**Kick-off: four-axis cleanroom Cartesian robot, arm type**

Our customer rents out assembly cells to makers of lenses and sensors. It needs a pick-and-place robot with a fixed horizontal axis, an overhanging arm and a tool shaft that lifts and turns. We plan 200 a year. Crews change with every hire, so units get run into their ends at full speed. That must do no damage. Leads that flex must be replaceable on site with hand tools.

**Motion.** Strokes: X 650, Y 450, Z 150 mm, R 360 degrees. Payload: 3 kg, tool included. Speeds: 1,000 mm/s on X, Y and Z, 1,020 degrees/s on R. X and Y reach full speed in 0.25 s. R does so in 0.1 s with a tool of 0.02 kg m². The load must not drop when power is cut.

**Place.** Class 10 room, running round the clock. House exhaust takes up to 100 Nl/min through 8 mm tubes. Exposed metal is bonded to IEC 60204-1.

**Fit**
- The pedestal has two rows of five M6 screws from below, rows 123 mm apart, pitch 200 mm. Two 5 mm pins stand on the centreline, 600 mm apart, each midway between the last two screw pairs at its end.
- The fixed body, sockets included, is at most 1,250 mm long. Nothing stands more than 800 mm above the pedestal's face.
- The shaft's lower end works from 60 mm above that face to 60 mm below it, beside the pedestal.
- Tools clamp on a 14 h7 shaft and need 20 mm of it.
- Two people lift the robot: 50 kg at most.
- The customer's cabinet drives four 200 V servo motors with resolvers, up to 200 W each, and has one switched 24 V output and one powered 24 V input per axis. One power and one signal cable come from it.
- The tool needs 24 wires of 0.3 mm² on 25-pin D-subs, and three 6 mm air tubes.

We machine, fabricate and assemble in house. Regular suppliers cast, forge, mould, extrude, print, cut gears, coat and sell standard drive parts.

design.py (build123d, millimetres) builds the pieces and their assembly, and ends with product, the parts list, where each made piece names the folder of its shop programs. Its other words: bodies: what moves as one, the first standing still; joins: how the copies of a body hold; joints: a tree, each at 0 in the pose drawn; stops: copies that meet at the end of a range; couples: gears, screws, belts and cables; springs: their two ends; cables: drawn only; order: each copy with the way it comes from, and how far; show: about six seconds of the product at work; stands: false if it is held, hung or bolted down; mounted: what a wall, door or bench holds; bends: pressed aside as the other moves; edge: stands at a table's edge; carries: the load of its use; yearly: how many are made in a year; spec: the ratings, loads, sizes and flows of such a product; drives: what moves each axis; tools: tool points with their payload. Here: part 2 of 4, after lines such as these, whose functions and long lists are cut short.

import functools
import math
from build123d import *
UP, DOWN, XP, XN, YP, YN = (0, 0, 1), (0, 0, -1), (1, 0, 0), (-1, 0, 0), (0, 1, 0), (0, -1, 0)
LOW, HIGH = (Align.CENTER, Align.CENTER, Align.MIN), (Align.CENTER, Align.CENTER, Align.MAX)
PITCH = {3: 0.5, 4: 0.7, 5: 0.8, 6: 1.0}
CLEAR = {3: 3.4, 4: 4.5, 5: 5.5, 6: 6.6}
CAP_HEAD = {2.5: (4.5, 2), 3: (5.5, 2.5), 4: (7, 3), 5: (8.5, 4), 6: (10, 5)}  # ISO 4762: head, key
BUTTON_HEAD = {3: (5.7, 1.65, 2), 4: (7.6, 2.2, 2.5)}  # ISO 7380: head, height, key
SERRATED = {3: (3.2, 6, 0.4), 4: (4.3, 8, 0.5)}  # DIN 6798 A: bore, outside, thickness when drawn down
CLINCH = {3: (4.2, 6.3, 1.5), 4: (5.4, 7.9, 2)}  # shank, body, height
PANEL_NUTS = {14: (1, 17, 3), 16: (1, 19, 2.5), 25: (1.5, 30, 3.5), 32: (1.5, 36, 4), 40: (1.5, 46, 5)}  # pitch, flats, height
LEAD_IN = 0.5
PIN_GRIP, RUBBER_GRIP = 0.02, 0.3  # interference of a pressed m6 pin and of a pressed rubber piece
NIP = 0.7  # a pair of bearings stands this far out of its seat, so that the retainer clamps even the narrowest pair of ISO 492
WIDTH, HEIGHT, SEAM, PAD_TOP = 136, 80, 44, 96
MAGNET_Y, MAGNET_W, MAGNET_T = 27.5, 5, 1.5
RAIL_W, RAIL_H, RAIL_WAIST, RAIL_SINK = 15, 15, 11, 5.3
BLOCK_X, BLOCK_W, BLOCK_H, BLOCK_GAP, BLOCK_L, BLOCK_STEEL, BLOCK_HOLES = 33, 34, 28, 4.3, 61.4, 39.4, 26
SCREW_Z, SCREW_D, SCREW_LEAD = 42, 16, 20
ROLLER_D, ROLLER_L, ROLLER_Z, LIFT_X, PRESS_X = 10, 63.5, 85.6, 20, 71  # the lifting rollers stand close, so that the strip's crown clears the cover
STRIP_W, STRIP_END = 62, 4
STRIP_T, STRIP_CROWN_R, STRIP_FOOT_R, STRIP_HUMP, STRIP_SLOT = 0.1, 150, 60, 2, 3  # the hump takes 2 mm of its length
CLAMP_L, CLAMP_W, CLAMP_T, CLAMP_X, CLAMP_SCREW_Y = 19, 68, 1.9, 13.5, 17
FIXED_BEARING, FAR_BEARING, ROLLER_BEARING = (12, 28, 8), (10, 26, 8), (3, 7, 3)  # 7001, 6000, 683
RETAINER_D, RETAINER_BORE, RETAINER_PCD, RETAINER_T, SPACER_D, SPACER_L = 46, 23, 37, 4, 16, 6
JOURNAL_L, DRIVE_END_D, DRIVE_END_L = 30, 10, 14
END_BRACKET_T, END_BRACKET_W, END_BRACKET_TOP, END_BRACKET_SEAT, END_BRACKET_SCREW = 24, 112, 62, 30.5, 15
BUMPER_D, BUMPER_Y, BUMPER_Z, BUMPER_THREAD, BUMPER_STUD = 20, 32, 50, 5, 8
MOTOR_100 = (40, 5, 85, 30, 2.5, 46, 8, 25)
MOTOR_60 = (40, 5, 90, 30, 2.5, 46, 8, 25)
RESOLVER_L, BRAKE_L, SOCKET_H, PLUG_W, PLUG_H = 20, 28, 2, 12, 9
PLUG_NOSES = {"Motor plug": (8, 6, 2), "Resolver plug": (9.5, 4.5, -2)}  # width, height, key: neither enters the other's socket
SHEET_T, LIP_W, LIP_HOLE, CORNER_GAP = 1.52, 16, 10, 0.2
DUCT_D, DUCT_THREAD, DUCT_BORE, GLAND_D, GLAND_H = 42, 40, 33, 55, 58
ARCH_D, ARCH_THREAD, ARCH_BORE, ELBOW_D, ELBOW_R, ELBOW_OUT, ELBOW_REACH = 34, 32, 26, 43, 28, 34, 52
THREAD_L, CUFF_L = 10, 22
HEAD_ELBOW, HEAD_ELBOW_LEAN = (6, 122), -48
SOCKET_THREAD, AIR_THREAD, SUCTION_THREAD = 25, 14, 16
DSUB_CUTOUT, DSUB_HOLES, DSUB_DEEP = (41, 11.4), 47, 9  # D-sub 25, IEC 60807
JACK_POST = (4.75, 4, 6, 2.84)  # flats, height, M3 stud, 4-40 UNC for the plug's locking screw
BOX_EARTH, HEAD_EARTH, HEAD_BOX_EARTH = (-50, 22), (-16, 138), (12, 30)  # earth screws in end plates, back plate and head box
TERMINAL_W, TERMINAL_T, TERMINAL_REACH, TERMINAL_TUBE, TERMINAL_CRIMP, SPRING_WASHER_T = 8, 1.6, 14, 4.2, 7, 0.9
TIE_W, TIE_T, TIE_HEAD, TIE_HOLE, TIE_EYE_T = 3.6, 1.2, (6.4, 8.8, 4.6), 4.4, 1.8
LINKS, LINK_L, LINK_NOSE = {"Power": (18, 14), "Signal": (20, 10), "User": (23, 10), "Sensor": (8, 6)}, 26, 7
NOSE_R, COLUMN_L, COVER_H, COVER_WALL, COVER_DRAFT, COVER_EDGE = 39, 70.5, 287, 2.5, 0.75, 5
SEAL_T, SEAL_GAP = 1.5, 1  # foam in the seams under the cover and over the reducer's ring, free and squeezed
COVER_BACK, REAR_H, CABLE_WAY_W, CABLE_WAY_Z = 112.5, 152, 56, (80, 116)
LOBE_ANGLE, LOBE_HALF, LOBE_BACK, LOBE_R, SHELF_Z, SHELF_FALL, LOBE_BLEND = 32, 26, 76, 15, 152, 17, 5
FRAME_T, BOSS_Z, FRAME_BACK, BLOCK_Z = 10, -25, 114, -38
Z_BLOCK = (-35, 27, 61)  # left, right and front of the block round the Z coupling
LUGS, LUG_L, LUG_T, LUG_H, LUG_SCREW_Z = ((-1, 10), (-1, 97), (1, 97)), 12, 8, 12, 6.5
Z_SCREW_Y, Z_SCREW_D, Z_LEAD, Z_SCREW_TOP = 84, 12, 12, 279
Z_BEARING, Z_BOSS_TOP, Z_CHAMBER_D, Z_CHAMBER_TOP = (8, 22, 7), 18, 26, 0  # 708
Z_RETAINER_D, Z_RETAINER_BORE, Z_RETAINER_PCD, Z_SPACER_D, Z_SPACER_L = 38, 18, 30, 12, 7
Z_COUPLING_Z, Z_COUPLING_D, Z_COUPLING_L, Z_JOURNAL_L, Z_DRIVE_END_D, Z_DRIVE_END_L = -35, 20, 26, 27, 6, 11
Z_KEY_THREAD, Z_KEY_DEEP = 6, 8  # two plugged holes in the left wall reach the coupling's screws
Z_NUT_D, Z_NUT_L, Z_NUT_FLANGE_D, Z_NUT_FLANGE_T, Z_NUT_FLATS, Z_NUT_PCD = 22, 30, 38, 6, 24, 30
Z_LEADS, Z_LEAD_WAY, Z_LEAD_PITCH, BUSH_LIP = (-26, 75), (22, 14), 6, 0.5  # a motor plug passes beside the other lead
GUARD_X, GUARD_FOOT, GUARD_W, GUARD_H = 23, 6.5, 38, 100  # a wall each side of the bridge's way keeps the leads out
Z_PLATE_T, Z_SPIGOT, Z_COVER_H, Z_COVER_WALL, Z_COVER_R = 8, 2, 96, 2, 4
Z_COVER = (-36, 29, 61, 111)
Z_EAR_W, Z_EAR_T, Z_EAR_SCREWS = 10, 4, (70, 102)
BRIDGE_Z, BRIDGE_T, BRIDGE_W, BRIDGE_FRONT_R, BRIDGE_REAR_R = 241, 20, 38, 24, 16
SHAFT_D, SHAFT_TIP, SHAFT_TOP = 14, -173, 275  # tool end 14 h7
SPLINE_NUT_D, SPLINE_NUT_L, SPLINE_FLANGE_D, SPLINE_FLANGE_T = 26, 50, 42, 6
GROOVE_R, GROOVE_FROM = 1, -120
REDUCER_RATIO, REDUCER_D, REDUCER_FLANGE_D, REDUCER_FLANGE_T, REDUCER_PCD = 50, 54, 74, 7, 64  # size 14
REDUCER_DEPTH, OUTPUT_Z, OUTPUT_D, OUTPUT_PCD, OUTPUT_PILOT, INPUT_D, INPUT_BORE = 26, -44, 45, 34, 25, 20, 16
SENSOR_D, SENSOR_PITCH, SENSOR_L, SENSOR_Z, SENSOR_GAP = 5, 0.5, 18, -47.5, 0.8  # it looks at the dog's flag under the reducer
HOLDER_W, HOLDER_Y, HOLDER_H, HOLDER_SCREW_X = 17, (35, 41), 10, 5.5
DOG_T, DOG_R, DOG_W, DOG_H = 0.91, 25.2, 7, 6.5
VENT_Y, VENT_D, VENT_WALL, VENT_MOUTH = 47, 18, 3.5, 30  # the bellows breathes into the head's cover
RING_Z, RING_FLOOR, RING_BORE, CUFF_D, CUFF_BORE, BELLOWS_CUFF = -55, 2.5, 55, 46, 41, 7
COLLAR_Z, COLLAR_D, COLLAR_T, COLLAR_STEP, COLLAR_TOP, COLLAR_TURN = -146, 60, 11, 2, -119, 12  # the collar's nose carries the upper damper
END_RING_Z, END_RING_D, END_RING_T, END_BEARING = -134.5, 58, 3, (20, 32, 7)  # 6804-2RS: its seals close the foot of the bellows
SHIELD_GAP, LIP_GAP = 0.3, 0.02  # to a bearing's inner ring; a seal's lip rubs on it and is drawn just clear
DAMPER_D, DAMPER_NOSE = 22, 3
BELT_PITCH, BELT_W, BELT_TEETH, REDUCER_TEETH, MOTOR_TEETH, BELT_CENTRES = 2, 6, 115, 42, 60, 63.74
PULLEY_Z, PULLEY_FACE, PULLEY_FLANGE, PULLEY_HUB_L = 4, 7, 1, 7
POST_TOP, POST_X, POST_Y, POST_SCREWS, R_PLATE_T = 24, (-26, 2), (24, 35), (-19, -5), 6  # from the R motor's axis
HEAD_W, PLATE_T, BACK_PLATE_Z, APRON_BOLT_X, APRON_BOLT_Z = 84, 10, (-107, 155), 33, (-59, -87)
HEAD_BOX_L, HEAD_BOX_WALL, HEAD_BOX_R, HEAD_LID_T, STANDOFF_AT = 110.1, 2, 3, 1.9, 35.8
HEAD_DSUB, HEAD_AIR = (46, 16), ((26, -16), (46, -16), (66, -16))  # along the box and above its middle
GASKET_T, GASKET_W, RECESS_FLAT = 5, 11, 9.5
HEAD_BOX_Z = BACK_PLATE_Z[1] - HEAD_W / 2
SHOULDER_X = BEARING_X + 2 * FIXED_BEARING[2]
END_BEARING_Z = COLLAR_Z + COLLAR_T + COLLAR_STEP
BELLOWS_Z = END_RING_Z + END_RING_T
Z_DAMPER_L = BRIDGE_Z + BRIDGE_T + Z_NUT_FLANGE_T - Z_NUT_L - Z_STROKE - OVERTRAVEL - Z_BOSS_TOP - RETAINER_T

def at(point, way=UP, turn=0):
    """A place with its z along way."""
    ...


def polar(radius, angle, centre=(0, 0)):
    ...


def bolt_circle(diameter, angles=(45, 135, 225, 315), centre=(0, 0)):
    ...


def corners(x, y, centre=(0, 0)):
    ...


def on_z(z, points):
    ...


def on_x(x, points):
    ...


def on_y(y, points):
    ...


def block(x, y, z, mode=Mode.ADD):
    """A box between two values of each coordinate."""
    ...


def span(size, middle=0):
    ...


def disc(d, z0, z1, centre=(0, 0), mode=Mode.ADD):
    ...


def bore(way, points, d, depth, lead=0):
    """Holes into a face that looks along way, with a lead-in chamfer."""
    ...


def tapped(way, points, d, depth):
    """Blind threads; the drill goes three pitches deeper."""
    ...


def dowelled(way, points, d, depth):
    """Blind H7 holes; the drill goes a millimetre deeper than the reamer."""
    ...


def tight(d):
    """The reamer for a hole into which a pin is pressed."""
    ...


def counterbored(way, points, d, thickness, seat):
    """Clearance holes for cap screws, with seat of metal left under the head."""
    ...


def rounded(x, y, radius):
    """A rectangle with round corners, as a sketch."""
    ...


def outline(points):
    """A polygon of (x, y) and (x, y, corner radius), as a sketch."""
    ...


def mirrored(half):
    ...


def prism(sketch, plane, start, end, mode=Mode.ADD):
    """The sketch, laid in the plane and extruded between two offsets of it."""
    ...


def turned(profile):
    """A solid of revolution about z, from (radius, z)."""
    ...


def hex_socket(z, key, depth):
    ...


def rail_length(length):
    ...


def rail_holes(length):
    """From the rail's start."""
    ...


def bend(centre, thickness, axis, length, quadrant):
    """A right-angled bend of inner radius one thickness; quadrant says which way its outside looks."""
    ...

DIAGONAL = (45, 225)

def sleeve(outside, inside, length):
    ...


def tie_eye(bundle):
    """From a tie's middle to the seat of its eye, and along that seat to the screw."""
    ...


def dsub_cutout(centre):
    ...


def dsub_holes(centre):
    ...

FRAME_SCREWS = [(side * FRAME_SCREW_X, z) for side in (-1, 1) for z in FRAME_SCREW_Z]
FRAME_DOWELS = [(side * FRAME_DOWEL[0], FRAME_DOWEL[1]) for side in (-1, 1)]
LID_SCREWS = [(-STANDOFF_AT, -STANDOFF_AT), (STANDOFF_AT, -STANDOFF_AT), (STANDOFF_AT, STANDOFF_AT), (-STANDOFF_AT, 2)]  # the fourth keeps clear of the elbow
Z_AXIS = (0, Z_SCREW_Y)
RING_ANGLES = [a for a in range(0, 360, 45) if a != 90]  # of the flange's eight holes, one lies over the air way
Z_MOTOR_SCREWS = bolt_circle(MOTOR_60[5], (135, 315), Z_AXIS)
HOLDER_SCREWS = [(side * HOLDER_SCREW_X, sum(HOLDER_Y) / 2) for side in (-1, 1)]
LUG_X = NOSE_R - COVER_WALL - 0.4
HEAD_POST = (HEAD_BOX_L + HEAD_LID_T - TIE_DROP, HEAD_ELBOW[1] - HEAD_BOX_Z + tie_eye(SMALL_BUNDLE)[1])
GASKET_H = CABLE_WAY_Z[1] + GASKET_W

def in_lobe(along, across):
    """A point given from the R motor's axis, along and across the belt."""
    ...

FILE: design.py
def cover_plans(inset=0):
    """Column, rear block and lobe of the head's cover, at the seam."""
    r, half = NOSE_R - inset, LOBE_HALF - inset
    with BuildSketch() as column:
        with Locations((0, COLUMN_L / 2)):
            SlotCenterToCenter(COLUMN_L, 2 * r, rotation=90)
    rear = outline([(-r, COLUMN_L / 2), (r, COLUMN_L / 2), (r, COVER_BACK - inset, 7 - inset), (-r, COVER_BACK - inset, 7 - inset)])
    nose, back = in_lobe(half, -half), LOBE_BACK - inset
    heel = (nose[0] - (back - nose[1]) * math.tan(math.radians(LOBE_ANGLE)), back)
    root = in_lobe(-BELT_CENTRES + 10, -half)
    lobe = outline([root, (*nose, LOBE_R - inset), (*heel, LOBE_R - inset), (root[0], back)])
    return column.sketch, rear, lobe


@functools.cache
def cover_body(inset):
    """The cover's outside, or with inset the room inside it."""
    column, rear, lobe = cover_plans(inset)
    with BuildPart() as wing:
        extrude(lobe, amount=SHELF_Z + 20, taper=COVER_DRAFT)
        fall = math.radians(SHELF_FALL)
        split(bisect_by=Plane((NOSE_R - 2, 0, SHELF_Z), z_dir=(math.sin(fall), 0, math.cos(fall))).offset(-inset), keep=Keep.BOTTOM)
        shelf = wing.faces().sort_by(Axis.Z)[-1]
        fillet(shelf.edges().sort_by(Axis.X)[1:], COVER_EDGE - inset)
    with BuildPart() as back:
        extrude(rear, amount=REAR_H - inset, taper=COVER_DRAFT)
        fillet(back.faces().sort_by(Axis.Z)[-1].edges().sort_by(Axis.Y)[1:], 3.5 - inset)
    with BuildPart() as part:
        extrude(column, amount=COVER_H - inset, taper=COVER_DRAFT)
        fillet(part.faces().sort_by(Axis.Z)[-1].edges(), COVER_EDGE - inset)
        add(wing.part)
        fillet(part.edges().filter_by(GeomType.BSPLINE).sort_by(SortBy.LENGTH)[-1], LOBE_BLEND + inset)
        add(back.part)
    return part.part


def cover_notch():
    """The cable way in the cover's back, open to the seam so that the cover drops over the leads."""
    with BuildPart() as part:
        foot = CABLE_WAY_W / 2 + 1.5
        prism(outline(mirrored([(foot, 0), (CABLE_WAY_W / 2, CABLE_WAY_Z[1] - SEAL_GAP, 4)])), Plane.XZ, -COVER_BACK - 1, -COVER_BACK + 6)
    return part.part


def make_head_cover():
    with BuildPart() as part:
        add(cover_body(0))
        add(cover_body(COVER_WALL), mode=Mode.SUBTRACT)
        add(cover_notch(), mode=Mode.SUBTRACT)
        for side, y in LUGS:
            bore((side, 0, 0), [(side * NOSE_R, y, LUG_SCREW_Z - SEAL_GAP)], CLEAR[3], 2 * COVER_WALL)
    return part.part


def make_cover_gasket():
    with BuildPart() as part:
        inner, top = CABLE_WAY_W / 2 + 0.5, CABLE_WAY_Z[1]
        prism(outline(mirrored([(inner + GASKET_W, GASKET_H, 2), (inner + GASKET_W, 0), (inner, 0), (inner, top, 4)])), Plane.XY, 0, GASKET_T)
    return part.part


def seam_plan(inset):
    """The outside of the cover's rim, or with inset its inside."""
    with BuildSketch() as plan:
        add(list(cover_plans(inset)))
        fillet(plan.vertices().sort_by_distance((NOSE_R - inset, -5, 0))[0], LOBE_BLEND + inset)
    return plan.sketch


def make_seam_gasket():
    """It follows the cover's rim, from one side of the cable way round to the other."""
    with BuildPart() as part:
        with BuildSketch():
            add(seam_plan(0))
            add(seam_plan(COVER_WALL), mode=Mode.SUBTRACT)
            with Locations((0, COVER_BACK)):
                Rectangle(CABLE_WAY_W + 3, 4 * COVER_WALL, mode=Mode.SUBTRACT)
        extrude(amount=SEAL_T)
    return part.part


def z_lead_way(inset=0):
    with BuildSketch() as way:
        with Locations(Z_LEADS):
            SlotOverall(Z_LEAD_WAY[0] - 2 * inset, Z_LEAD_WAY[1] - 2 * inset, rotation=90)
    return way.sketch


def clamp_screws(d, length):
    """Under the heads of a coupling's two screws, which look along y."""
    return [(0.335 * d, 0.08 * d, z) for z in (0.2 * length, 0.8 * length)]


Z_KEYS = [(Z_SCREW_Y + x, Z_COUPLING_Z + z) for x, _, z in clamp_screws(Z_COUPLING_D, Z_COUPLING_L)]


def ring_plan():
    """Outline of the reducer's ring and of the boss over it, with the lug behind them that holds the vent."""
    with BuildSketch() as plan:
        Circle(NOSE_R)
        with Locations((0, VENT_Y / 2)):
            SlotCenterToCenter(VENT_Y, VENT_D + 2 * VENT_WALL, rotation=90)
        fillet(plan.vertices().filter_by_position(Axis.Y, NOSE_R - 5, NOSE_R), 10)
    return plan.sketch


def make_head_frame():
    with BuildPart() as part:
        column, _, lobe = cover_plans()
        with BuildSketch() as plan:
            add([column, lobe, rounded(span(2 * NOSE_R), (COLUMN_L / 2, FRAME_BACK), 3)])
            creases = plan.vertices().filter_by_position(Axis.X, NOSE_R - 1.5, NOSE_R + 0.5).filter_by_position(Axis.Y, -12, LOBE_BACK + 1)
            fillet([creases.sort_by(Axis.Y)[0], creases.sort_by(Axis.Y)[-1]], LOBE_BLEND)
        extrude(amount=-FRAME_T)
        prism(ring_plan(), Plane.XY, BOSS_Z, -FRAME_T)
        left, right, front = Z_BLOCK
        rib = VENT_D / 2 + VENT_WALL
        prism(outline(mirrored([(rib, VENT_Y), (rib, front, 5), (rib + 8, front), (rib + 8, front + 4)])), Plane.XY, BOSS_Z, -FRAME_T)
        prism(outline([(left, front, 4), (right, front, 4), (right, FRAME_BACK), (left, FRAME_BACK)]), Plane.XY, BLOCK_Z, -FRAME_T)
        boss = Z_BOSS_TOP - NIP
        disc(Z_RETAINER_D, 0, boss, Z_AXIS)
        prism(Pos(in_lobe(0, 0)) * Rot(0, 0, LOBE_ANGLE) * rounded(POST_X, POST_Y, 3), Plane.XY, 0, POST_TOP)
        for side, y in LUGS:
            prism(rounded(span(LUG_T, side * (LUG_X - LUG_T / 2)), span(LUG_L, y), 1.5), Plane.XY, 0, LUG_H)
            bore((side, 0, 0), [(side * LUG_X, y, LUG_SCREW_Z)], 3, LUG_T)
        bore(DOWN, [(0, 0, BOSS_Z)], REDUCER_D, -BOSS_Z, LEAD_IN)  # reducer pilot, H7
        tapped(DOWN, on_z(BOSS_Z, bolt_circle(REDUCER_PCD, RING_ANGLES)), 3, 8)
        bore(DOWN, [(0, VENT_Y, BOSS_Z)], VENT_D, -BOSS_Z)
        bore(DOWN, [(*Z_AXIS, BLOCK_Z)], Z_CHAMBER_D, Z_CHAMBER_TOP - BLOCK_Z)
        bore(DOWN, [(*Z_AXIS, BLOCK_Z)], MOTOR_60[3], Z_SPIGOT + 1, LEAD_IN)  # the motor plate's spigot
        bore(UP, [(*Z_AXIS, boss)], Z_RETAINER_BORE, boss - Z_CHAMBER_TOP)
        bore(UP, [(*Z_AXIS, boss)], Z_BEARING[1], 2 * Z_BEARING[2] - NIP, LEAD_IN)  # 708 pair, H7
        tapped(UP, on_z(boss, bolt_circle(Z_RETAINER_PCD, centre=Z_AXIS)), 3, 7.5)
        tapped(UP, [(*in_lobe(x, sum(POST_Y) / 2), POST_TOP) for x in POST_SCREWS], 4, 10)
        tapped(DOWN, on_z(BLOCK_Z, Z_MOTOR_SCREWS), 4, 8.5)
        prism(z_lead_way(), Plane.XY, BLOCK_Z, 0, Mode.SUBTRACT)
        bore(XN, on_x(left, Z_KEYS), Z_KEY_THREAD - PITCH[Z_KEY_THREAD], -left)
        bore(XN, on_x(left, Z_KEYS), Z_KEY_THREAD, Z_KEY_DEEP)
        tapped(YP, on_y(FRAME_BACK, FRAME_SCREWS), 5, 9)
        dowelled(YP, on_y(FRAME_BACK, FRAME_DOWELS), tight(4), 6)
    return part.part


Z_EARS = [(Z_COVER[0] - Z_EAR_W / 2, y) for y in Z_EAR_SCREWS]


def z_cover_plan(inset):
    left, right, front, back = Z_COVER
    return rounded((left + inset, right - inset), (front + inset, back - inset), Z_COVER_R - inset)


def make_z_motor_plate():
    """Its top, z = 0, lies under the frame's block."""
    with BuildPart() as part:
        prism(rounded((Z_COVER[0] - Z_EAR_W, Z_COVER[1]), Z_COVER[2:], Z_COVER_R), Plane.XY, -Z_PLATE_T, 0)
        prism(z_cover_plan(Z_COVER_WALL + 0.3), Plane.XY, -Z_PLATE_T - Z_SPIGOT, -Z_PLATE_T)
        disc(MOTOR_60[3] - 0.04, 0, Z_SPIGOT, Z_AXIS)
        under = -Z_PLATE_T - Z_SPIGOT
        bore(DOWN, [(*Z_AXIS, under)], Z_CHAMBER_D, Z_PLATE_T + 2 * Z_SPIGOT)
        bore(DOWN, [(*Z_AXIS, under)], MOTOR_60[3], MOTOR_60[4] + 0.5, LEAD_IN)  # motor pilot 30 H7
        bore(DOWN, on_z(under, Z_MOTOR_SCREWS), CLEAR[4], -under)
        prism(z_lead_way(BUSH_LIP), Plane.XY, under, 0, Mode.SUBTRACT)
        bore(DOWN, on_z(-Z_PLATE_T, Z_EARS), 3, Z_PLATE_T)
    return part.part


def make_z_motor_cover():
    with BuildPart() as part:
        prism(z_cover_plan(0), Plane.XY, -Z_COVER_H, 0)
        fillet(part.faces().sort_by(Axis.Z)[0].edges(), 2)
        prism(rounded((Z_COVER[0] - Z_EAR_W, Z_COVER[0] + 2 * Z_EAR_W), Z_COVER[2:], Z_COVER_R), Plane.XY, -Z_EAR_T, 0)
        prism(z_cover_plan(Z_COVER_WALL), Plane.XY, Z_COVER_WALL - Z_COVER_H, 0, Mode.SUBTRACT)
        bore(UP, on_z(0, Z_EARS), CLEAR[3], Z_EAR_T)
    return part.part


def make_z_retainer():
    with BuildPart() as part:
        add(sleeve(Z_RETAINER_D, Z_RETAINER_BORE, RETAINER_T))
        bore(DOWN, on_z(0, bolt_circle(Z_RETAINER_PCD)), CLEAR[3], RETAINER_T)
    return part.part


def make_z_spacer():
    return sleeve(Z_SPACER_D, Z_BEARING[0] + 0.2, Z_SPACER_L)


def make_lead_guard():
    """Its foot lies on the Z retainer, whose axis is its origin."""
    t = SHEET_T
    with BuildPart() as part:
        block((GUARD_FOOT, GUARD_X - 2 * t), span(GUARD_W), (0, t))
        bend((GUARD_X - 2 * t, 2 * t), t, "y", GUARD_W, (1, -1))
        prism(outline(mirrored([(GUARD_W / 2, 2 * t), (GUARD_W / 2, GUARD_H, 6)])), Plane.YZ, GUARD_X - t, GUARD_X)
        disc(DAMPER_D + 1, 0, t, mode=Mode.SUBTRACT)
        bore(DOWN, on_z(0, bolt_circle(Z_RETAINER_PCD, (45, 315))), CLEAR[3], t)
    return part.part


Z_NUT_ANGLES = (30, 150, 210, 330)
BRIDGE_SEAT = 20 - RETAINER_T - NIP  # metal under the heads of the retainer's screws


def make_bridge():
    """The ball nut's tilting moment goes through a 7001 pair into the spline shaft, which is the axis's guide."""
    with BuildPart() as part:
        with BuildSketch() as plan:
            add(outline(mirrored([(BRIDGE_W / 2, 0), (BRIDGE_W / 2, Z_SCREW_Y + BRIDGE_REAR_R, BRIDGE_REAR_R)])))  # its tail follows the cover's round back
            Circle(BRIDGE_FRONT_R)
            fillet(plan.vertices().filter_by_position(Axis.Y, 1, BRIDGE_FRONT_R), 12)
        extrude(amount=BRIDGE_T)
        bore(UP, [(0, 0, BRIDGE_T)], RETAINER_BORE, BRIDGE_T)
        bore(UP, [(0, 0, BRIDGE_T)], FIXED_BEARING[1], 2 * FIXED_BEARING[2] - NIP, LEAD_IN)  # 7001 pair, H7
        bore(UP, [(*Z_AXIS, BRIDGE_T)], Z_NUT_D, BRIDGE_T, LEAD_IN)  # ball nut, H7
        prism(rounded(span(26), (BRIDGE_FRONT_R + 2, Z_SCREW_Y - 21), 6), Plane.XY, 0, BRIDGE_T, Mode.SUBTRACT)
        counterbored(DOWN, on_z(0, bolt_circle(RETAINER_PCD)), 3, BRIDGE_T, BRIDGE_SEAT)
        tapped(UP, on_z(BRIDGE_T, bolt_circle(Z_NUT_PCD, Z_NUT_ANGLES, Z_AXIS)), 3, 7.5)
    return part.part


def make_r_motor_plate():
    """Its origin lies on the motor's axis; the slots let it slide along x to tighten the belt."""
    with BuildPart() as part:
        half = MOTOR_100[0] / 2 + 1
        prism(outline([(-half, -half, 6), (half, -half, 6), (half, half, 6), (POST_X[1], half, 5.5), (POST_X[1], POST_Y[1], 3),
                       (POST_X[0], POST_Y[1], 3), (POST_X[0], half, 3), (-half, half - 8, 6)]), Plane.XY, 0, R_PLATE_T)
        bore(UP, [(0, 0, R_PLATE_T)], MOTOR_100[3], R_PLATE_T, LEAD_IN)  # motor pilot 30 H7
        bore(UP, on_z(R_PLATE_T, bolt_circle(MOTOR_100[5], DIAGONAL)), 4, R_PLATE_T)
        with BuildSketch():
            with Locations(*[(x, sum(POST_Y) / 2) for x in POST_SCREWS]):
                SlotCenterToCenter(2, CLEAR[4])
        extrude(amount=R_PLATE_T, mode=Mode.SUBTRACT)
    return part.part


RING_SEAT = BOSS_Z - REDUCER_FLANGE_T
RING_SCREW_Z, RING_RIM, RING_CHAMFER, FLANGE_RECESS_D = -48.5, BOSS_Z - SEAL_GAP, 2, REDUCER_FLANGE_D + 0.2


def air_mouth():
    """The air passes round the sensor here."""
    return rounded(span(VENT_MOUTH), (CUFF_D / 2 - 8, HOLDER_Y[0]), 5)


def air_way():
    with BuildSketch() as sketch:
        with Locations((0, (CUFF_D / 2 + VENT_Y) / 2)):
            SlotCenterToCenter(VENT_Y - CUFF_D / 2, VENT_D, rotation=90)
    return sketch.sketch


def make_reducer_ring():
    """Clamps the reducer's flange, houses the origin sensor, carries the bellows and leads its air up to the frame's vent."""
    with BuildPart() as part:
        cuff, floor = RING_Z - BELLOWS_CUFF, RING_Z + RING_FLOOR
        prism(ring_plan(), Plane.XY, RING_Z, RING_RIM)
        chamfer(part.faces().sort_by(Axis.Z)[0].edges(), RING_CHAMFER)
        disc(CUFF_D, cuff, RING_Z)
        chamfer(part.faces().sort_by(Axis.Z)[0].edges(), LEAD_IN)
        for d, z in ((FLANGE_RECESS_D, RING_SEAT), (RING_BORE, floor), (CUFF_BORE, cuff)):
            disc(d, z, RING_RIM, mode=Mode.SUBTRACT)
        prism(air_way(), Plane.XY, floor, RING_RIM, Mode.SUBTRACT)
        counterbored(DOWN, on_z(RING_Z, bolt_circle(REDUCER_PCD, RING_ANGLES)), 3, RING_SEAT - RING_Z, RING_SEAT - RING_SCREW_Z)
        prism(air_mouth(), Plane.XY, floor, RING_SEAT, Mode.SUBTRACT)
        bore(DOWN, on_z(RING_Z, HOLDER_SCREWS), CLEAR[3], RING_FLOOR)
    return part.part


def make_ring_gasket():
    with BuildPart() as part:
        with BuildSketch():
            add(ring_plan())
            Circle(FLANGE_RECESS_D / 2, mode=Mode.SUBTRACT)
            add(air_way(), mode=Mode.SUBTRACT)
        extrude(amount=SEAL_T)
    return part.part


def make_sensor_holder():
    """It stands on the floor of the air way; the sensor is screwed in to its gap and locked by a nut."""
    floor = RING_Z + RING_FLOOR
    with BuildPart() as part:
        block(span(HOLDER_W), HOLDER_Y, (floor, floor + HOLDER_H))
        bore(YP, [(0, HOLDER_Y[1], SENSOR_Z)], SENSOR_D, HOLDER_Y[1] - HOLDER_Y[0])
        bore(DOWN, on_z(floor, HOLDER_SCREWS), 3, HOLDER_H)
    return part.part


def make_origin_dog():
    """Its flag is bent up beside the spline nut's flange and covers the sensor's whole face."""
    t = DOG_T
    with BuildPart() as part:
        disc(SPLINE_FLANGE_D, 0, t)
        block((0, DOG_R - 2 * t), span(DOG_W), (0, t))
        bend((DOG_R - 2 * t, 2 * t), t, "y", DOG_W, (1, -1))
        block((DOG_R - t, DOG_R), span(DOG_W), (2 * t, DOG_H))
        disc(SPLINE_NUT_D + 0.6, 0, t, mode=Mode.SUBTRACT)
        bore(DOWN, on_z(0, bolt_circle(OUTPUT_PCD)), CLEAR[3], t)
    return part.part


COLLAR_SCREWS = (YN, XN)
CLIP_10, CLIP_20 = (9.6, 1, 1.8, 3.3, 3, 2.4), (19, 1.2, 2.6, 4, 4, 3.6)  # DIN 471: groove, thickness, back, lug height and width, gap


def make_stop_collar():
    with BuildPart() as part:
        hole, seat, top = SHAFT_D / 2 + 0.01, END_BEARING[0] / 2, COLLAR_Z + COLLAR_T
        groove = END_BEARING_Z + END_BEARING[2]
        add(turned([(hole, COLLAR_Z), (COLLAR_D / 2 - 0.8, COLLAR_Z), (COLLAR_D / 2, COLLAR_Z + 0.8), (COLLAR_D / 2, top - 0.8), (COLLAR_D / 2 - 0.8, top),
                    (seat + 1.5, top), (seat + 1.5, END_BEARING_Z), (seat, END_BEARING_Z), (seat, groove), (CLIP_20[0] / 2, groove), (CLIP_20[0] / 2, groove + 1.3),
                    (seat, groove + 1.3), (seat, COLLAR_TOP - LEAD_IN), (seat - LEAD_IN, COLLAR_TOP), (hole, COLLAR_TOP)]))
        for way in COLLAR_SCREWS:
            bore(way, [(way[0] * COLLAR_D / 2, way[1] * COLLAR_D / 2, COLLAR_Z + COLLAR_T / 2)], 5, COLLAR_D / 2 - 5)
    return part.part


def make_bellows_ring():
    top, seat = BELLOWS_Z + BELLOWS_CUFF, END_BEARING[1] / 2 - 0.01  # 6804, N7
    return turned([(seat - 2, END_RING_Z), (END_RING_D / 2, END_RING_Z), (END_RING_D / 2, BELLOWS_Z), (CUFF_D / 2, BELLOWS_Z), (CUFF_D / 2, top - LEAD_IN), (CUFF_D / 2 - LEAD_IN, top),
                   (seat + LEAD_IN, top), (seat, top - LEAD_IN), (seat, END_BEARING_Z), (seat - 2, END_BEARING_Z)])


def make_head_box():
    """Square tube along y; the user's socket and fittings sit in its left wall."""
    with BuildPart() as part:
        inner = HEAD_W - 2 * HEAD_BOX_WALL
        prism(rounded(span(HEAD_W), span(HEAD_W), HEAD_BOX_R), Plane.XZ, -HEAD_BOX_L, 0)
        prism(rounded(span(inner), span(inner), HEAD_BOX_R - HEAD_BOX_WALL), Plane.XZ, -HEAD_BOX_L, 0, Mode.SUBTRACT)
        prism(dsub_cutout(HEAD_DSUB), Plane.YZ, -HEAD_W / 2, -inner / 2, Mode.SUBTRACT)
        bore(XN, on_x(-HEAD_W / 2, dsub_holes(HEAD_DSUB)), 3.1, HEAD_BOX_WALL)
        bore(XN, on_x(-HEAD_W / 2, HEAD_AIR), AIR_THREAD + 0.5, HEAD_BOX_WALL)
        bore(XN, on_x(-HEAD_W / 2, [HEAD_POST, HEAD_BOX_EARTH]), CLEAR[4], HEAD_BOX_WALL)
    return part.part


def make_head_box_lid():
    with BuildPart() as part:
        prism(rounded(span(HEAD_W), span(HEAD_W), HEAD_BOX_R), Plane.XY, 0, HEAD_LID_T)
        bore(DOWN, [(x, -z, 0) for x, z in LID_SCREWS], CLEAR[4], HEAD_LID_T)
        bore(DOWN, [(HEAD_ELBOW[0], HEAD_BOX_Z - HEAD_ELBOW[1], 0)], ARCH_THREAD + 0.5, HEAD_LID_T)
    return part.part


# ================================================================ bought pieces

def make_cap_screw(d, length):
    head, key = CAP_HEAD[d]
    with BuildPart() as part:
        add(turned([(0, -length), (0.38 * d, -length), (d / 2, 0.12 * d - length), (d / 2, 0), (head / 2, 0), (head / 2, 0.9 * d), (0.45 * head, d), (0, d)]))
        hex_socket(d, key, 0.55 * d)
    return part.part


def make_button_screw(d, length):
    head, high, key = BUTTON_HEAD[d]
    with BuildPart() as part:
        with BuildSketch(Plane.XZ):
            with BuildLine():
                Polyline((0.25 * head, high), (0, high), (0, -length), (0.38 * d, -length), (d / 2, 0.12 * d - length), (d / 2, 0), (head / 2, 0), (head / 2, 0.15 * high))
                RadiusArc((head / 2, 0.15 * high), (0.25 * head, high), -0.6 * head)
            make_face()
        revolve(axis=Axis.Z)
        hex_socket(high, key, 0.6 * high)
    return part.part


def make_set_screw(d, length):
    with BuildPart() as part:
        add(turned([(0, -length), (0.38 * d, -length), (d / 2, 0.12 * d - length), (d / 2, 0), (0, 0)]))
        hex_socket(0, d / 2, 0.6 * d)
    return part.part


def make_dowel(d, length):
    return turned([(0, 0), (0.4 * d, 0), (d / 2, 0.1 * d), (d / 2, length - 0.1 * d), (0.4 * d, length), (0, length)])


def make_hex_nut(d, flats, height):
    with BuildPart() as part:
        with BuildSketch():
            RegularPolygon(flats / 2, 6, major_radius=False)
            Circle(d / 2, mode=Mode.SUBTRACT)
        extrude(amount=height)
        edge = min(0.06 * flats, height / 4)
        add(turned([(0, 0), (flats / 2, 0), (0.58 * flats, edge), (0.58 * flats, height - edge), (flats / 2, height), (0, height)]), mode=Mode.INTERSECT)
    return part.part


def make_panel_nut(d):
    return make_hex_nut(d, *PANEL_NUTS[d][1:])


def make_clinch_nut(d):
    shank, body, high = CLINCH[d]
    return turned([(d / 2, -0.9), (shank / 2, -0.9), (shank / 2, 0), (body / 2, 0), (body / 2, high), (d / 2, high)])


def make_circlip(groove, thickness, back, lug, wide, gap):
    with BuildPart() as part:
        with BuildSketch():
            with Locations((0, 0.2 * back)):
                Circle(groove / 2 + 0.8 * back)
            with Locations((-(gap + wide) / 2, -0.3 * groove), ((gap + wide) / 2, -0.3 * groove)):
                Rectangle(wide, groove / 2 + lug, align=(Align.CENTER, Align.MAX))
            Circle(groove / 2 + lug, mode=Mode.INTERSECT)
            Circle(groove / 2, mode=Mode.SUBTRACT)
            Rectangle(gap, groove + 2 * lug, align=(Align.CENTER, Align.MAX), mode=Mode.SUBTRACT)
            with Locations((-(gap + wide) / 2, -(groove + lug) / 2 + 0.6), ((gap + wide) / 2, -(groove + lug) / 2 + 0.6)):
                Circle(wide / 4, mode=Mode.SUBTRACT)
        extrude(amount=thickness)
    return part.part


def make_standoff(length, stud=0):
    with BuildPart() as part:
        disc(8.26, 0, length)
        chamfer(part.edges().filter_by(GeomType.CIRCLE), 0.56)
        with BuildSketch():
            RegularPolygon(3.5, 6, major_radius=False, rotation=30)
        extrude(amount=length, mode=Mode.INTERSECT)
        bore(UP, [(0, 0, length)], 4, 10)
        if stud:
            disc(4, -stud, 0)
        else:
            bore(DOWN, [(0, 0, 0)], 4, 10)
    return part.part


def make_spring_washer():
    with BuildPart() as part:
        add(sleeve(7.6, 4.6, SPRING_WASHER_T))
        block((0, 4), span(0.3), (0, SPRING_WASHER_T), Mode.SUBTRACT)
    return part.part


def make_serrated_washer(d):
    hole, outside, thickness = SERRATED[d]
    with BuildPart() as part:
        with BuildSketch():
            Circle(outside / 2)
            Circle(hole / 2, mode=Mode.SUBTRACT)
            with PolarLocations(outside / 2, 10):
                Rectangle((outside - hole) / 2, 0.3, mode=Mode.SUBTRACT)
        extrude(amount=thickness)
    return part.part


def make_earth_terminal():
    """Its palm lies on z = 0; the lead leaves along x."""
    crimp, tube = TERMINAL_REACH - TERMINAL_CRIMP, [(TERMINAL_REACH, 0, TERMINAL_TUBE / 2)]
    with BuildPart() as part:
        disc(TERMINAL_W, 0, TERMINAL_T)
        prism(outline(mirrored([(TERMINAL_W / 2, 0), (TERMINAL_W / 2, TERMINAL_W / 2), (1.5, crimp + 0.5)])).rotate(Axis.Z, -90), Plane.XY, 0, TERMINAL_T)
        with Locations(at(tube[0], XP)):
            Cylinder(TERMINAL_TUBE / 2, TERMINAL_CRIMP, align=HIGH)
        bore(XP, tube, 2.6, TERMINAL_CRIMP - 1)
        bore(DOWN, [(0, 0, 0)], 4.3, TERMINAL_T)
    return part.part


def make_cable_tie(bundle):
    """Closed round a bundle along y, with its tail cut off; the eye's seat looks to -x."""
    r, (seat, screw), (long, wide, high) = bundle / 2, tie_eye(bundle), TIE_HEAD
    with BuildPart() as part:
        with BuildSketch(Plane.XZ):
            for radius, mode in ((r + TIE_T, Mode.ADD), (r, Mode.SUBTRACT)):
                Circle(radius, mode=mode)
                Rectangle(radius, radius, align=Align.MAX, mode=mode)
        extrude(amount=TIE_W / 2, both=True)
        block((-seat, long - seat), span(wide), (-r - high, -r))
        prism(rounded(span(wide), (-screw - wide / 2, -r), wide / 2 - 0.1), Plane.YZ, -seat, TIE_EYE_T - seat)
        bore(XN, [(-seat, 0, -screw)], TIE_HOLE, TIE_EYE_T)
    return part.part


def make_inner_ring(inside, outside, width):
    land, edge = inside / 2 + 0.16 * (outside - inside), min(0.3, width / 20)
    return turned([(inside / 2 + edge, 0), (land, 0), (land, width), (inside / 2 + edge, width), (inside / 2, width - edge), (inside / 2, edge)])


def make_outer_ring(inside, outside, width, clear=SHIELD_GAP):
    """With the balls and their shields or seals, which lie below the ring's faces."""
    gap, land, sunk = inside / 2 + 0.16 * (outside - inside) + clear, outside / 2 - 0.13 * (outside - inside), 0.05 * width
    return turned([(gap, sunk), (land, sunk), (land, 0), (outside / 2 - 0.3, 0), (outside / 2, 0.3), (outside / 2, width - 0.3), (outside / 2 - 0.3, width),
                   (land, width), (land, width - sunk), (gap, width - sunk)])


def rail_section(play):
    w, n, h = RAIL_W / 2 + play, RAIL_WAIST / 2 + play, RAIL_H
    return outline(mirrored([(w, -play), (w, 0.45 * h), (n, 0.58 * h), (n, 0.68 * h), (w, 0.8 * h), (w, 0.95 * h + play), (w - 0.05 * h, h + play)]))


def make_rail(length):
    with BuildPart() as part:
        prism(rail_section(0), Plane.YZ, 0, rail_length(length))
        bore(UP, [(x, 0, RAIL_H) for x in rail_holes(length)], CLEAR[4], RAIL_H)
        bore(UP, [(x, 0, RAIL_H) for x in rail_holes(length)], 7.5, RAIL_SINK)
    return part.part


def make_guide_block():
    with BuildPart() as part:
        block(span(BLOCK_STEEL), span(BLOCK_W), (BLOCK_GAP, BLOCK_H))
        chamfer(part.edges().filter_by(Axis.X).group_by(Axis.Z)[-1], 0.5)
        block(span(BLOCK_L - 3), span(BLOCK_W - 1), (BLOCK_GAP, BLOCK_H - 1.2))  # end caps
        block(span(BLOCK_L), span(BLOCK_W - 2), (BLOCK_GAP, BLOCK_H - 2))  # end seals
        prism(rail_section(0.15), Plane.YZ, *span(BLOCK_L), Mode.SUBTRACT)
        bore(UP, on_z(BLOCK_H, corners(BLOCK_HOLES / 2, BLOCK_HOLES / 2)), 4, 5)
    return part.part


def thread_length(length):
    return length - END_BRACKET_T + 2 - SHOULDER_X


def make_ball_screw(length):
    """The shoulder for the fixed bearings lies on z = 0; the ball thread is drawn plain."""
    r, journal, end, far, top = SCREW_D / 2, FIXED_BEARING[0] / 2, DRIVE_END_D / 2, FAR_BEARING[0] / 2, thread_length(length)
    tail, groove = -JOURNAL_L - DRIVE_END_L, top + FAR_BEARING[2]
    return turned([(0, tail), (end - 0.5, tail), (end, tail + 0.5), (end, -JOURNAL_L), (journal - 0.5, -JOURNAL_L), (journal, 0.5 - JOURNAL_L), (journal, 0), (r, 0),
                   (r, top - 0.8), (r - 0.8, top), (far, top), (far, groove), (CLIP_10[0] / 2, groove), (CLIP_10[0] / 2, groove + 1.1), (far, groove + 1.1),
                   (far, groove + 2.5), (far - 0.5, groove + 3), (0, groove + 3)])


def make_ball_nut(screw, d, length, flange, thickness, flats, pcd, hole):
    """The flange's seat lies on z = 0, the body below; the flats look along y."""
    with BuildPart() as part:
        with BuildSketch():
            Circle(flange / 2)
            Rectangle(flange, flats, mode=Mode.INTERSECT)
        extrude(amount=thickness)
        disc(d, thickness - length, 0)
        chamfer(part.faces().sort_by(Axis.Z)[0].edges(), 0.5)
        bore(UP, [(0, 0, thickness)], screw, length)
        bore(UP, on_z(thickness, bolt_circle(pcd, Z_NUT_ANGLES)), hole, thickness)
    return part.part

def make_z_ball_screw():
    r, journal, end, top = Z_SCREW_D / 2, Z_BEARING[0] / 2, Z_DRIVE_END_D / 2, Z_SCREW_TOP - Z_BOSS_TOP
    tail = -Z_JOURNAL_L - Z_DRIVE_END_L
    return turned([(0, tail), (end - 0.5, tail), (end, tail + 0.5), (end, -Z_JOURNAL_L), (journal - 0.5, -Z_JOURNAL_L), (journal, 0.5 - Z_JOURNAL_L), (journal, 0), (r, 0),
                   (r, top - 0.8), (r - 0.8, top), (0, top)])


def make_coupling(d, length, screw, motor_bore, screw_bore):
    """Two clamping hubs with a disc pack between; the motor's end lies on z = 0."""
    hub = 0.4 * length
    with BuildPart() as part:
        disc(d, 0, hub)
        disc(d - 2, hub, length - hub)
        disc(d, length - hub, length)
        bore(DOWN, [(0, 0, 0)], motor_bore, hub, 0.3)
        bore(UP, [(0, 0, length)], screw_bore, hub, 0.3)
        disc(max(motor_bore, screw_bore) + 2, hub, length - hub, mode=Mode.SUBTRACT)
        for z0, z1 in ((0, hub), (length - hub, length)):
            block((0, d / 2), span(0.8), (z0, z1), Mode.SUBTRACT)  # the slit
        for x, y, z in clamp_screws(d, length):
            bore(YP, [(x, d / 2, z)], screw, d)
            bore(YP, [(x, d / 2, z)], screw + 0.4, d / 2)
            bore(YP, [(x, d / 2, z)], CAP_HEAD[screw][0] + 0.4, d / 2 - y)
    return part.part


def motor_section(size, bolts):
    """The body behind the flange: square, its corners hollowed for the screw heads."""
    with BuildSketch() as sketch:
        RectangleRounded(size, size, 0.15 * size)
        with Locations(*bolt_circle(bolts + 2.5)):
            Circle(5.2, mode=Mode.SUBTRACT)
        for x, y in bolt_circle(bolts + 2.5):
            with Locations(Location((x, y), (0, 0, math.degrees(math.atan2(y, x))))):
                Rectangle(10, 10.4, align=(Align.MIN, Align.CENTER), mode=Mode.SUBTRACT)
    return sketch.sketch


def make_motor_stator(motor, brake=0):
    """The flange's face lies on z = 0, the body below."""
    size, flange, length, pilot, high, bolts, shaft, _ = motor
    tail = RESOLVER_L + brake - length
    with BuildPart() as part:
        with BuildSketch():
            RectangleRounded(size, size, 0.08 * size)
        extrude(amount=-flange)
        disc(pilot, 0, high)
        chamfer(part.faces().sort_by(Axis.Z)[-1].edges(), 0.4)
        prism(motor_section(size, bolts), Plane.XY, tail, -flange)
        bore(UP, on_z(0, bolt_circle(bolts)), CLEAR[4], flange)
        disc(size / 2 + 1, tail + 4, -flange - 3, mode=Mode.SUBTRACT)  # room for the rotor
        disc(shaft + 0.2, tail, high, mode=Mode.SUBTRACT)
    return part.part


def motor_end(motor, z0, z1, room):
    size, _, _, _, _, bolts, shaft, _ = motor
    with BuildPart() as part:
        prism(motor_section(size, bolts), Plane.XY, z0, z1)
        disc(room + 1, z0 + 4, z1 - 3, mode=Mode.SUBTRACT)
        disc(shaft + 0.2, z0 + 4, z1, mode=Mode.SUBTRACT)
    return part.part


def make_motor_resolver(motor, sockets):
    """The tail of a motor, with the keyed sockets for power and resolver on its +y side."""
    size, length = motor[0], motor[2]
    with BuildPart() as part:
        add(motor_end(motor, -length, RESOLVER_L - length, 20))
        for (x, z), (wide, high, key) in zip(sockets, PLUG_NOSES.values()):
            block(span(PLUG_W, x), (size / 2, size / 2 + SOCKET_H), span(PLUG_W, z - length))
            block(span(PLUG_W, x), (size / 2, size / 2 + SOCKET_H), (10 - length, z - length + 1))
            block(span(wide, x), (size / 2 + 0.5, size / 2 + SOCKET_H), span(high, z - length), Mode.SUBTRACT)
            block(span(1.5, x + key), (size / 2 + 0.5, size / 2 + SOCKET_H), (z - length, z - length + high / 2 + 1.5), Mode.SUBTRACT)
    return part.part


def make_motor_brake():
    z0 = RESOLVER_L - MOTOR_60[2]
    with BuildPart() as part:
        add(motor_end(MOTOR_60, z0, z0 + BRAKE_L, 28))
        disc(MOTOR_60[6] + 0.2, z0, z0 + BRAKE_L, mode=Mode.SUBTRACT)
    return part.part


def make_motor_rotor(motor, brake=0):
    size, flange, length, _, _, _, shaft, out = motor
    with BuildPart() as part:
        disc(shaft, 5 - length, out)
        chamfer(part.faces().sort_by(Axis.Z)[-1].edges(), 0.5)
        disc(size / 2, RESOLVER_L + brake - length + 4.2, -flange - 3.2)  # magnets
        disc(20, 5 - length, RESOLVER_L - length - 4)  # resolver's rotor
        if brake:
            disc(28, RESOLVER_L - length + 5, RESOLVER_L - length + 8)  # brake disc
    return part.part


def make_plug(wide, high, key):
    """Its face lies on y = 0; the nose and its key enter the socket."""
    with BuildPart() as part:
        prism(rounded(span(PLUG_W), span(PLUG_W), 1.5), Plane.XZ, -PLUG_H, 0)
        block(span(wide + 0.04), (0.5 - SOCKET_H, 0), span(high + 0.04))
        block(span(1.5, key), (0.5 - SOCKET_H, 0), (0, high / 2 + 1.5))
    return part.part


def link_nose(wide, high):
    """One corner is cut off as the key."""
    y, z = wide / 2 - 1, high / 2 - 1
    return outline([(-y, -z), (y, -z), (y, z - 1.5), (y - 1.5, z), (-y, z)])


def make_link_socket(wide, high):
    """The live half of an in-line connector, with its contacts sunk; the halves meet at x = 0."""
    with BuildPart() as part:
        prism(rounded(span(wide), span(high), 1), Plane.YZ, -LINK_L / 2, 0)
        prism(link_nose(wide, high), Plane.YZ, -LINK_NOSE, 0, Mode.SUBTRACT)
    return part.part


def make_link_plug(wide, high):
    with BuildPart() as part:
        prism(rounded(span(wide), span(high), 1), Plane.YZ, 0, LINK_L / 2)
        prism(link_nose(wide, high), Plane.YZ, -LINK_NOSE, 0)
    return part.part


Z_LEAD_HOLES = [(Z_LEADS[0], Z_LEADS[1] + side * Z_LEAD_PITCH / 2) for side in (-1, 1)]


def make_cable_bush():
    """It is slit to each of its holes, and closes round the plugged leads."""
    length = Z_PLATE_T + Z_SPIGOT
    with BuildPart() as part:
        prism(z_lead_way(BUSH_LIP - 0.03), Plane.XY, -length, 0)
        prism(z_lead_way(0.1), Plane.XY, 0, 1)
        bore(UP, on_z(1, Z_LEAD_HOLES), 5, length + 1)
        for x, y in Z_LEAD_HOLES:
            block((x - Z_LEAD_WAY[1], x), span(0.2, y), (-length, 1), Mode.SUBTRACT)
    return part.part


def make_bumper(length):
    r, stud = BUMPER_D / 2, BUMPER_THREAD / 2
    return turned([(0, -BUMPER_STUD), (stud, -BUMPER_STUD), (stud, 0), (r, 0), (r, length, 1.5), (0, length)])


def make_lower_damper():
    """Its nose is pressed into the retainer's bore; the screw turns clear inside it."""
    hole, nose = Z_SCREW_D / 2 + 1, (Z_RETAINER_BORE + RUBBER_GRIP) / 2
    return turned([(hole, -DAMPER_NOSE), (nose - LEAD_IN, -DAMPER_NOSE), (nose, LEAD_IN - DAMPER_NOSE), (nose, 0), (DAMPER_D / 2, 0), (DAMPER_D / 2, Z_DAMPER_L), (hole, Z_DAMPER_L)])


def make_strip(length, slider):
    """The sealing strip is flat when free, and slotted at the far end, where its slack is drawn out before that clamp is tightened."""
    reach = (ROLLER_D + STRIP_T) / 2
    low, high = HEIGHT + STRIP_T / 2 + STRIP_FOOT_R, ROLLER_Z - math.sqrt((STRIP_CROWN_R - reach) ** 2 - LIFT_X ** 2)  # centres of the arcs, which touch the rollers
    run = PRESS_X + math.sqrt((STRIP_FOOT_R - reach) ** 2 - (low - ROLLER_Z) ** 2)
    angle = math.atan2(run, low - high) - math.acos((STRIP_CROWN_R + STRIP_FOOT_R) / math.hypot(run, low - high))
    with BuildPart() as part:
        with BuildSketch(Plane.XZ):
            with BuildLine():
                for lift in (-STRIP_T / 2, STRIP_T / 2):
                    crown = {s: (slider + s * (STRIP_CROWN_R + lift) * math.sin(angle), high + (STRIP_CROWN_R + lift) * math.cos(s * angle)) for s in (-1, 0, 1)}
                    ThreePointArc(*crown.values())
                    for s, end in ((-1, STRIP_END), (1, length - STRIP_END)):
                        foot = [(slider + s * (run - (STRIP_FOOT_R - lift) * math.sin(a)), low - (STRIP_FOOT_R - lift) * math.cos(a)) for a in (0, angle / 2, angle)]
                        Line((end, foot[0][1]), foot[0])
                        ThreePointArc(*foot)
                        Line(foot[2], crown[s])
                for end in (STRIP_END, length - STRIP_END):
                    Line((end, HEIGHT), (end, HEIGHT + STRIP_T))
            make_face()
        extrude(amount=STRIP_W / 2, both=True)
        with BuildSketch(Plane.XY.offset(HEIGHT)):
            for y in (-CLAMP_SCREW_Y, CLAMP_SCREW_Y):
                with Locations((CLAMP_X, y)):
                    Circle(CLEAR[3] / 2)
                with Locations((length - CLAMP_X, y)):
                    SlotCenterToCenter(STRIP_SLOT, CLEAR[3])
        extrude(amount=STRIP_T, mode=Mode.SUBTRACT)
    return part.part


def make_magnet_strip(length):
    with BuildPart() as part:
        block((0, length), span(MAGNET_W - 0.1, MAGNET_Y), (HEIGHT - MAGNET_T, HEIGHT))
    return part.part


def gland_cuff(z, d, duct, hole):
    """Half section of a fitting's cuff, which ends at z and grips the duct."""
    return [(d / 2, z - 20), (d / 2 - 1.5, z - 19), (d / 2 - 1.5, z - 14), (d / 2, z - 13), (d / 2, z, 2.5), (duct / 2 + 0.3, z), (duct / 2 + 0.3, z - CUFF_L), (hole / 2, z - CUFF_L)]


def make_duct_gland():
    return turned([(DUCT_BORE / 2, -THREAD_L), (DUCT_THREAD / 2, -THREAD_L), (DUCT_THREAD / 2, 0), (GLAND_D / 2, 0, 1), (GLAND_D / 2, 12), (GLAND_D / 2 - 1, 13),
                   (GLAND_D / 2 - 1, GLAND_H - 21), *gland_cuff(GLAND_H, GLAND_D, DUCT_D, DUCT_BORE)])


def make_duct_elbow():
    """Its thread points to -z, its mouth to +x."""
    rise, neck = ELBOW_OUT - ELBOW_R, ARCH_THREAD / 2 + 1.5
    with BuildPart() as part:
        add(turned([(ARCH_BORE / 2, -THREAD_L), (ARCH_THREAD / 2, -THREAD_L), (ARCH_THREAD / 2, 0), (ELBOW_D / 2, 0), (ELBOW_D / 2, rise - 1), (neck, rise), (ARCH_BORE / 2, rise)]))
        with BuildSketch(Plane.XY.offset(rise)):
            Circle(neck)
            Circle(ARCH_BORE / 2, mode=Mode.SUBTRACT)
        revolve(axis=Axis((ELBOW_R, 0, rise), YP), revolution_arc=90)
        add(Location((0, 0, ELBOW_OUT), (0, 90, 0)) * turned([(ARCH_BORE / 2, ELBOW_R), (neck, ELBOW_R), *gland_cuff(ELBOW_REACH, ELBOW_D, ARCH_D, ARCH_BORE)]))
    return part.part


def make_round_socket():
    """Jam-nut receptacle; the panel's outside lies on z = 0."""
    r = SOCKET_THREAD / 2
    with BuildPart() as part:
        add(turned([(0, -14), (r, -14), (r, 0), (r + 4, 0), (r + 4, 3), (r - 0.5, 3), (r - 0.5, 18), (r - 2.5, 18), (r - 2.5, 7), (0, 7)]))
        block(span(2), (r - 4, r - 2), (7, 17))  # key
        with Locations(*on_z(7, bolt_circle(13, range(0, 360, 30)) + bolt_circle(6, range(0, 360, 60)))):
            Cylinder(0.6, 7, align=LOW)
    return part.part


def make_dsub():
    """The flange, with its two threaded bushes, bears on the panel's inside, z = 0."""
    with BuildPart() as part:
        prism(rounded(span(53), span(12.5), 1.5), Plane.XY, -1, 0)
        prism(outline([(-19.3, 4, 2), (19.3, 4, 2), (18, -4, 2), (-18, -4, 2)]), Plane.XY, 0, 6)
        prism(rounded(span(40), span(10.5), 2.5), Plane.XY, -DSUB_DEEP, -1)
        for centre in dsub_holes((0, 0)):
            disc(5.5, -5, -1, centre)
        bore(UP, [(2.77 * (k - 6), 1.42, 6) for k in range(13)] + [(2.77 * (k - 5.5), -1.42, 6) for k in range(12)], 1.1, 4)
        bore(UP, on_z(0, dsub_holes((0, 0))), 3, 5)
    return part.part


def make_jack_post():
    flats, high, stud, female = JACK_POST
    with BuildPart() as part:
        add(make_hex_nut(female, flats, high))
        disc(3, -stud, 0.4)
    return part.part


def make_bulkhead(thread, tube):
    """Push-in union; the hexagon bears on the panel's outside, z = 0."""
    with BuildPart() as part:
        add(make_hex_nut(tube, thread + 3, 5))
        add(turned([(tube / 2, -14), (tube / 2 + 2.5, -14), (tube / 2 + 2.5, -12), (thread / 2, -12), (thread / 2, 5), (tube / 2 + 3, 5), (tube / 2 + 3, 9), (tube / 2 + 1.5, 9),
                    (tube / 2 + 1.5, 10), (tube / 2 + 3, 10), (tube / 2 + 3, 11.5), (tube / 2, 11.5)]))
    return part.part


def make_reducer_housing():
    """In the head's coordinates: the flange lies under the frame's boss, the input looks up."""
    with BuildPart() as part:
        disc(REDUCER_D, OUTPUT_Z + 1, BOSS_Z + REDUCER_DEPTH)
        chamfer(part.edges().filter_by(GeomType.CIRCLE), 0.8)
        disc(REDUCER_FLANGE_D, RING_SEAT, BOSS_Z)
        bore(UP, on_z(BOSS_Z, bolt_circle(REDUCER_PCD, range(0, 360, 45))), 3.5, REDUCER_FLANGE_T)
        disc(OUTPUT_D + 0.4, OUTPUT_Z, BOSS_Z - 2, mode=Mode.SUBTRACT)
        disc(INPUT_D + 0.4, OUTPUT_Z, BOSS_Z + REDUCER_DEPTH, mode=Mode.SUBTRACT)
        disc(36, BOSS_Z + 6, BOSS_Z + 15, mode=Mode.SUBTRACT)  # the wave generator's room
    return part.part


def make_reducer_output():
    with BuildPart() as part:
        disc(OUTPUT_D, OUTPUT_Z, BOSS_Z - 2.2)
        chamfer(part.edges().filter_by(GeomType.CIRCLE), 0.5)
        bore(DOWN, on_z(OUTPUT_Z, bolt_circle(OUTPUT_PCD)), 3, 6)
        bore(DOWN, [(0, 0, OUTPUT_Z)], OUTPUT_PILOT, 2.5, 0.3)
        disc(INPUT_D + 0.4, OUTPUT_Z, BOSS_Z, mode=Mode.SUBTRACT)
    return part.part


PULLEY_L = PULLEY_FACE + 2 * PULLEY_FLANGE + PULLEY_HUB_L


def make_reducer_input():
    with BuildPart() as part:
        disc(INPUT_D, OUTPUT_Z + 3, PULLEY_Z + PULLEY_L)
        chamfer(part.faces().sort_by(Axis.Z)[-1].edges(), 0.5)
        disc(35.6, BOSS_Z + 6.2, BOSS_Z + 14.8)  # wave generator
        disc(INPUT_BORE, OUTPUT_Z, PULLEY_Z + PULLEY_L, mode=Mode.SUBTRACT)
    return part.part


def pitch_radius(teeth):
    return teeth * BELT_PITCH / (2 * math.pi)


def make_pulley(teeth, shaft, hub):
    """Teeth below, hub above; the set screws point along x and y."""
    r, top = pitch_radius(teeth) - 0.254, PULLEY_FACE + PULLEY_FLANGE
    with BuildPart() as part:
        with BuildSketch(Plane.XY.offset(PULLEY_FLANGE)):
            Circle(r)
            with PolarLocations(r - 0.1, teeth):
                Circle(0.68, mode=Mode.SUBTRACT)
        extrude(amount=PULLEY_FACE)
        disc(2 * r + 4, 0, PULLEY_FLANGE)
        disc(2 * r + 4, top, top + PULLEY_FLANGE)
        disc(hub, top, PULLEY_L)
        disc(shaft, 0, PULLEY_L, mode=Mode.SUBTRACT)
        for way in (XP, YP):
            bore(way, [(way[0] * hub / 2, way[1] * hub / 2, PULLEY_L - PULLEY_HUB_L / 2)], 3, hub / 2 - 1)
    return part.part


BELT_LEAN = math.asin((pitch_radius(REDUCER_TEETH) - pitch_radius(MOTOR_TEETH)) / BELT_CENTRES)
BELT_RUN = BELT_CENTRES * math.cos(BELT_LEAN)


def belt_point(s, h):
    """The point s along the loop, clockwise from the top of the reducer's pulley, and h outside the pitch line."""
    r1, r2, a = pitch_radius(REDUCER_TEETH), pitch_radius(MOTOR_TEETH), BELT_LEAN
    if s < BELT_RUN:
        return (r1 + h) * math.sin(a) + s * math.cos(a), (r1 + h) * math.cos(a) - s * math.sin(a)
    s -= BELT_RUN
    if s < r2 * (math.pi - 2 * a):
        return polar(r2 + h, math.degrees(math.pi / 2 - a - s / r2), (BELT_CENTRES, 0))
    s -= r2 * (math.pi - 2 * a)
    if s < BELT_RUN:
        return BELT_CENTRES + (r2 + h) * math.sin(a) - s * math.cos(a), -(r2 + h) * math.cos(a) - s * math.sin(a)
    return polar(r1 + h, math.degrees(a - math.pi / 2 - (s - BELT_RUN) / r1))


def make_belt():
    tooth = ((-0.62, -0.254), (-0.3, -0.93), (0.3, -0.93), (0.62, -0.254))
    r1, r2 = pitch_radius(REDUCER_TEETH) + 0.376, pitch_radius(MOTOR_TEETH) + 0.376
    a, b = polar(r1, 90 - math.degrees(BELT_LEAN)), polar(r2, 90 - math.degrees(BELT_LEAN), (BELT_CENTRES, 0))
    with BuildPart() as part:
        with BuildSketch():
            with BuildLine():
                Line(a, b)
                ThreePointArc(b, (BELT_CENTRES + r2, 0), (b[0], -b[1]))
                Line((b[0], -b[1]), (a[0], -a[1]))
                ThreePointArc((a[0], -a[1]), (-r1, 0), a)
            make_face()
            add(outline([belt_point((k + 0.5) * BELT_PITCH + u, h) for k in range(BELT_TEETH) for u, h in tooth]), mode=Mode.SUBTRACT)
        extrude(amount=BELT_W / 2, both=True)
    return part.part


def pulley_turn(centre, s):
    """The angle at which a pulley's groove takes the belt's first tooth beyond s."""
    x, y = belt_point((math.ceil(s / BELT_PITCH) + 0.5) * BELT_PITCH, 0)
    return math.degrees(math.atan2(y, x - centre))


SPLINE_NUT_Z = OUTPUT_Z - SPLINE_FLANGE_T
SHAFT_SHOULDER = BRIDGE_Z + BRIDGE_T + NIP - 2 * FIXED_BEARING[2]
GROOVES = bolt_circle(SHAFT_D + 0.6, (45, 225))


def make_spline_shaft():
    """Solid, so that no air passes from the head to the work."""
    r, journal = SHAFT_D / 2, FIXED_BEARING[0] / 2
    with BuildPart() as part:
        add(turned([(0, SHAFT_TIP), (r - 0.8, SHAFT_TIP), (r, SHAFT_TIP + 0.8), (r, SHAFT_SHOULDER), (journal, SHAFT_SHOULDER, 0.3),
                    (journal, SHAFT_TOP - 0.5), (journal - 0.5, SHAFT_TOP), (0, SHAFT_TOP)]))
        for centre in GROOVES:
            disc(2 * GROOVE_R, GROOVE_FROM, SHAFT_SHOULDER, centre, Mode.SUBTRACT)
    return part.part


def make_spline_nut():
    with BuildPart() as part:
        add(turned([(SHAFT_D / 2 + 0.05, OUTPUT_Z - SPLINE_NUT_L), (SPLINE_NUT_D / 2 - 0.5, OUTPUT_Z - SPLINE_NUT_L), (SPLINE_NUT_D / 2, OUTPUT_Z - SPLINE_NUT_L + 0.5),
                    (SPLINE_NUT_D / 2, SPLINE_NUT_Z), (SPLINE_FLANGE_D / 2, SPLINE_NUT_Z), (SPLINE_FLANGE_D / 2, OUTPUT_Z), (OUTPUT_PILOT / 2, OUTPUT_Z),
                    (OUTPUT_PILOT / 2, OUTPUT_Z + 2), (SHAFT_D / 2 + 0.05, OUTPUT_Z + 2)]))
        for centre in GROOVES:  # the rows of balls
            disc(2 * GROOVE_R - 0.06, OUTPUT_Z - SPLINE_NUT_L + 4, OUTPUT_Z - 2, centre)
        bore(UP, on_z(OUTPUT_Z, bolt_circle(OUTPUT_PCD)), CLEAR[3], SPLINE_FLANGE_T)
    return part.part


def make_origin_sensor():
    """Its sensing face lies on z = 0; the lead leaves at the other end."""
    r = SENSOR_D / 2
    return turned([(0, 0), (r - 0.3, 0), (r, 0.3), (r, SENSOR_L - 0.3), (r - 0.3, SENSOR_L), (0, SENSOR_L)])
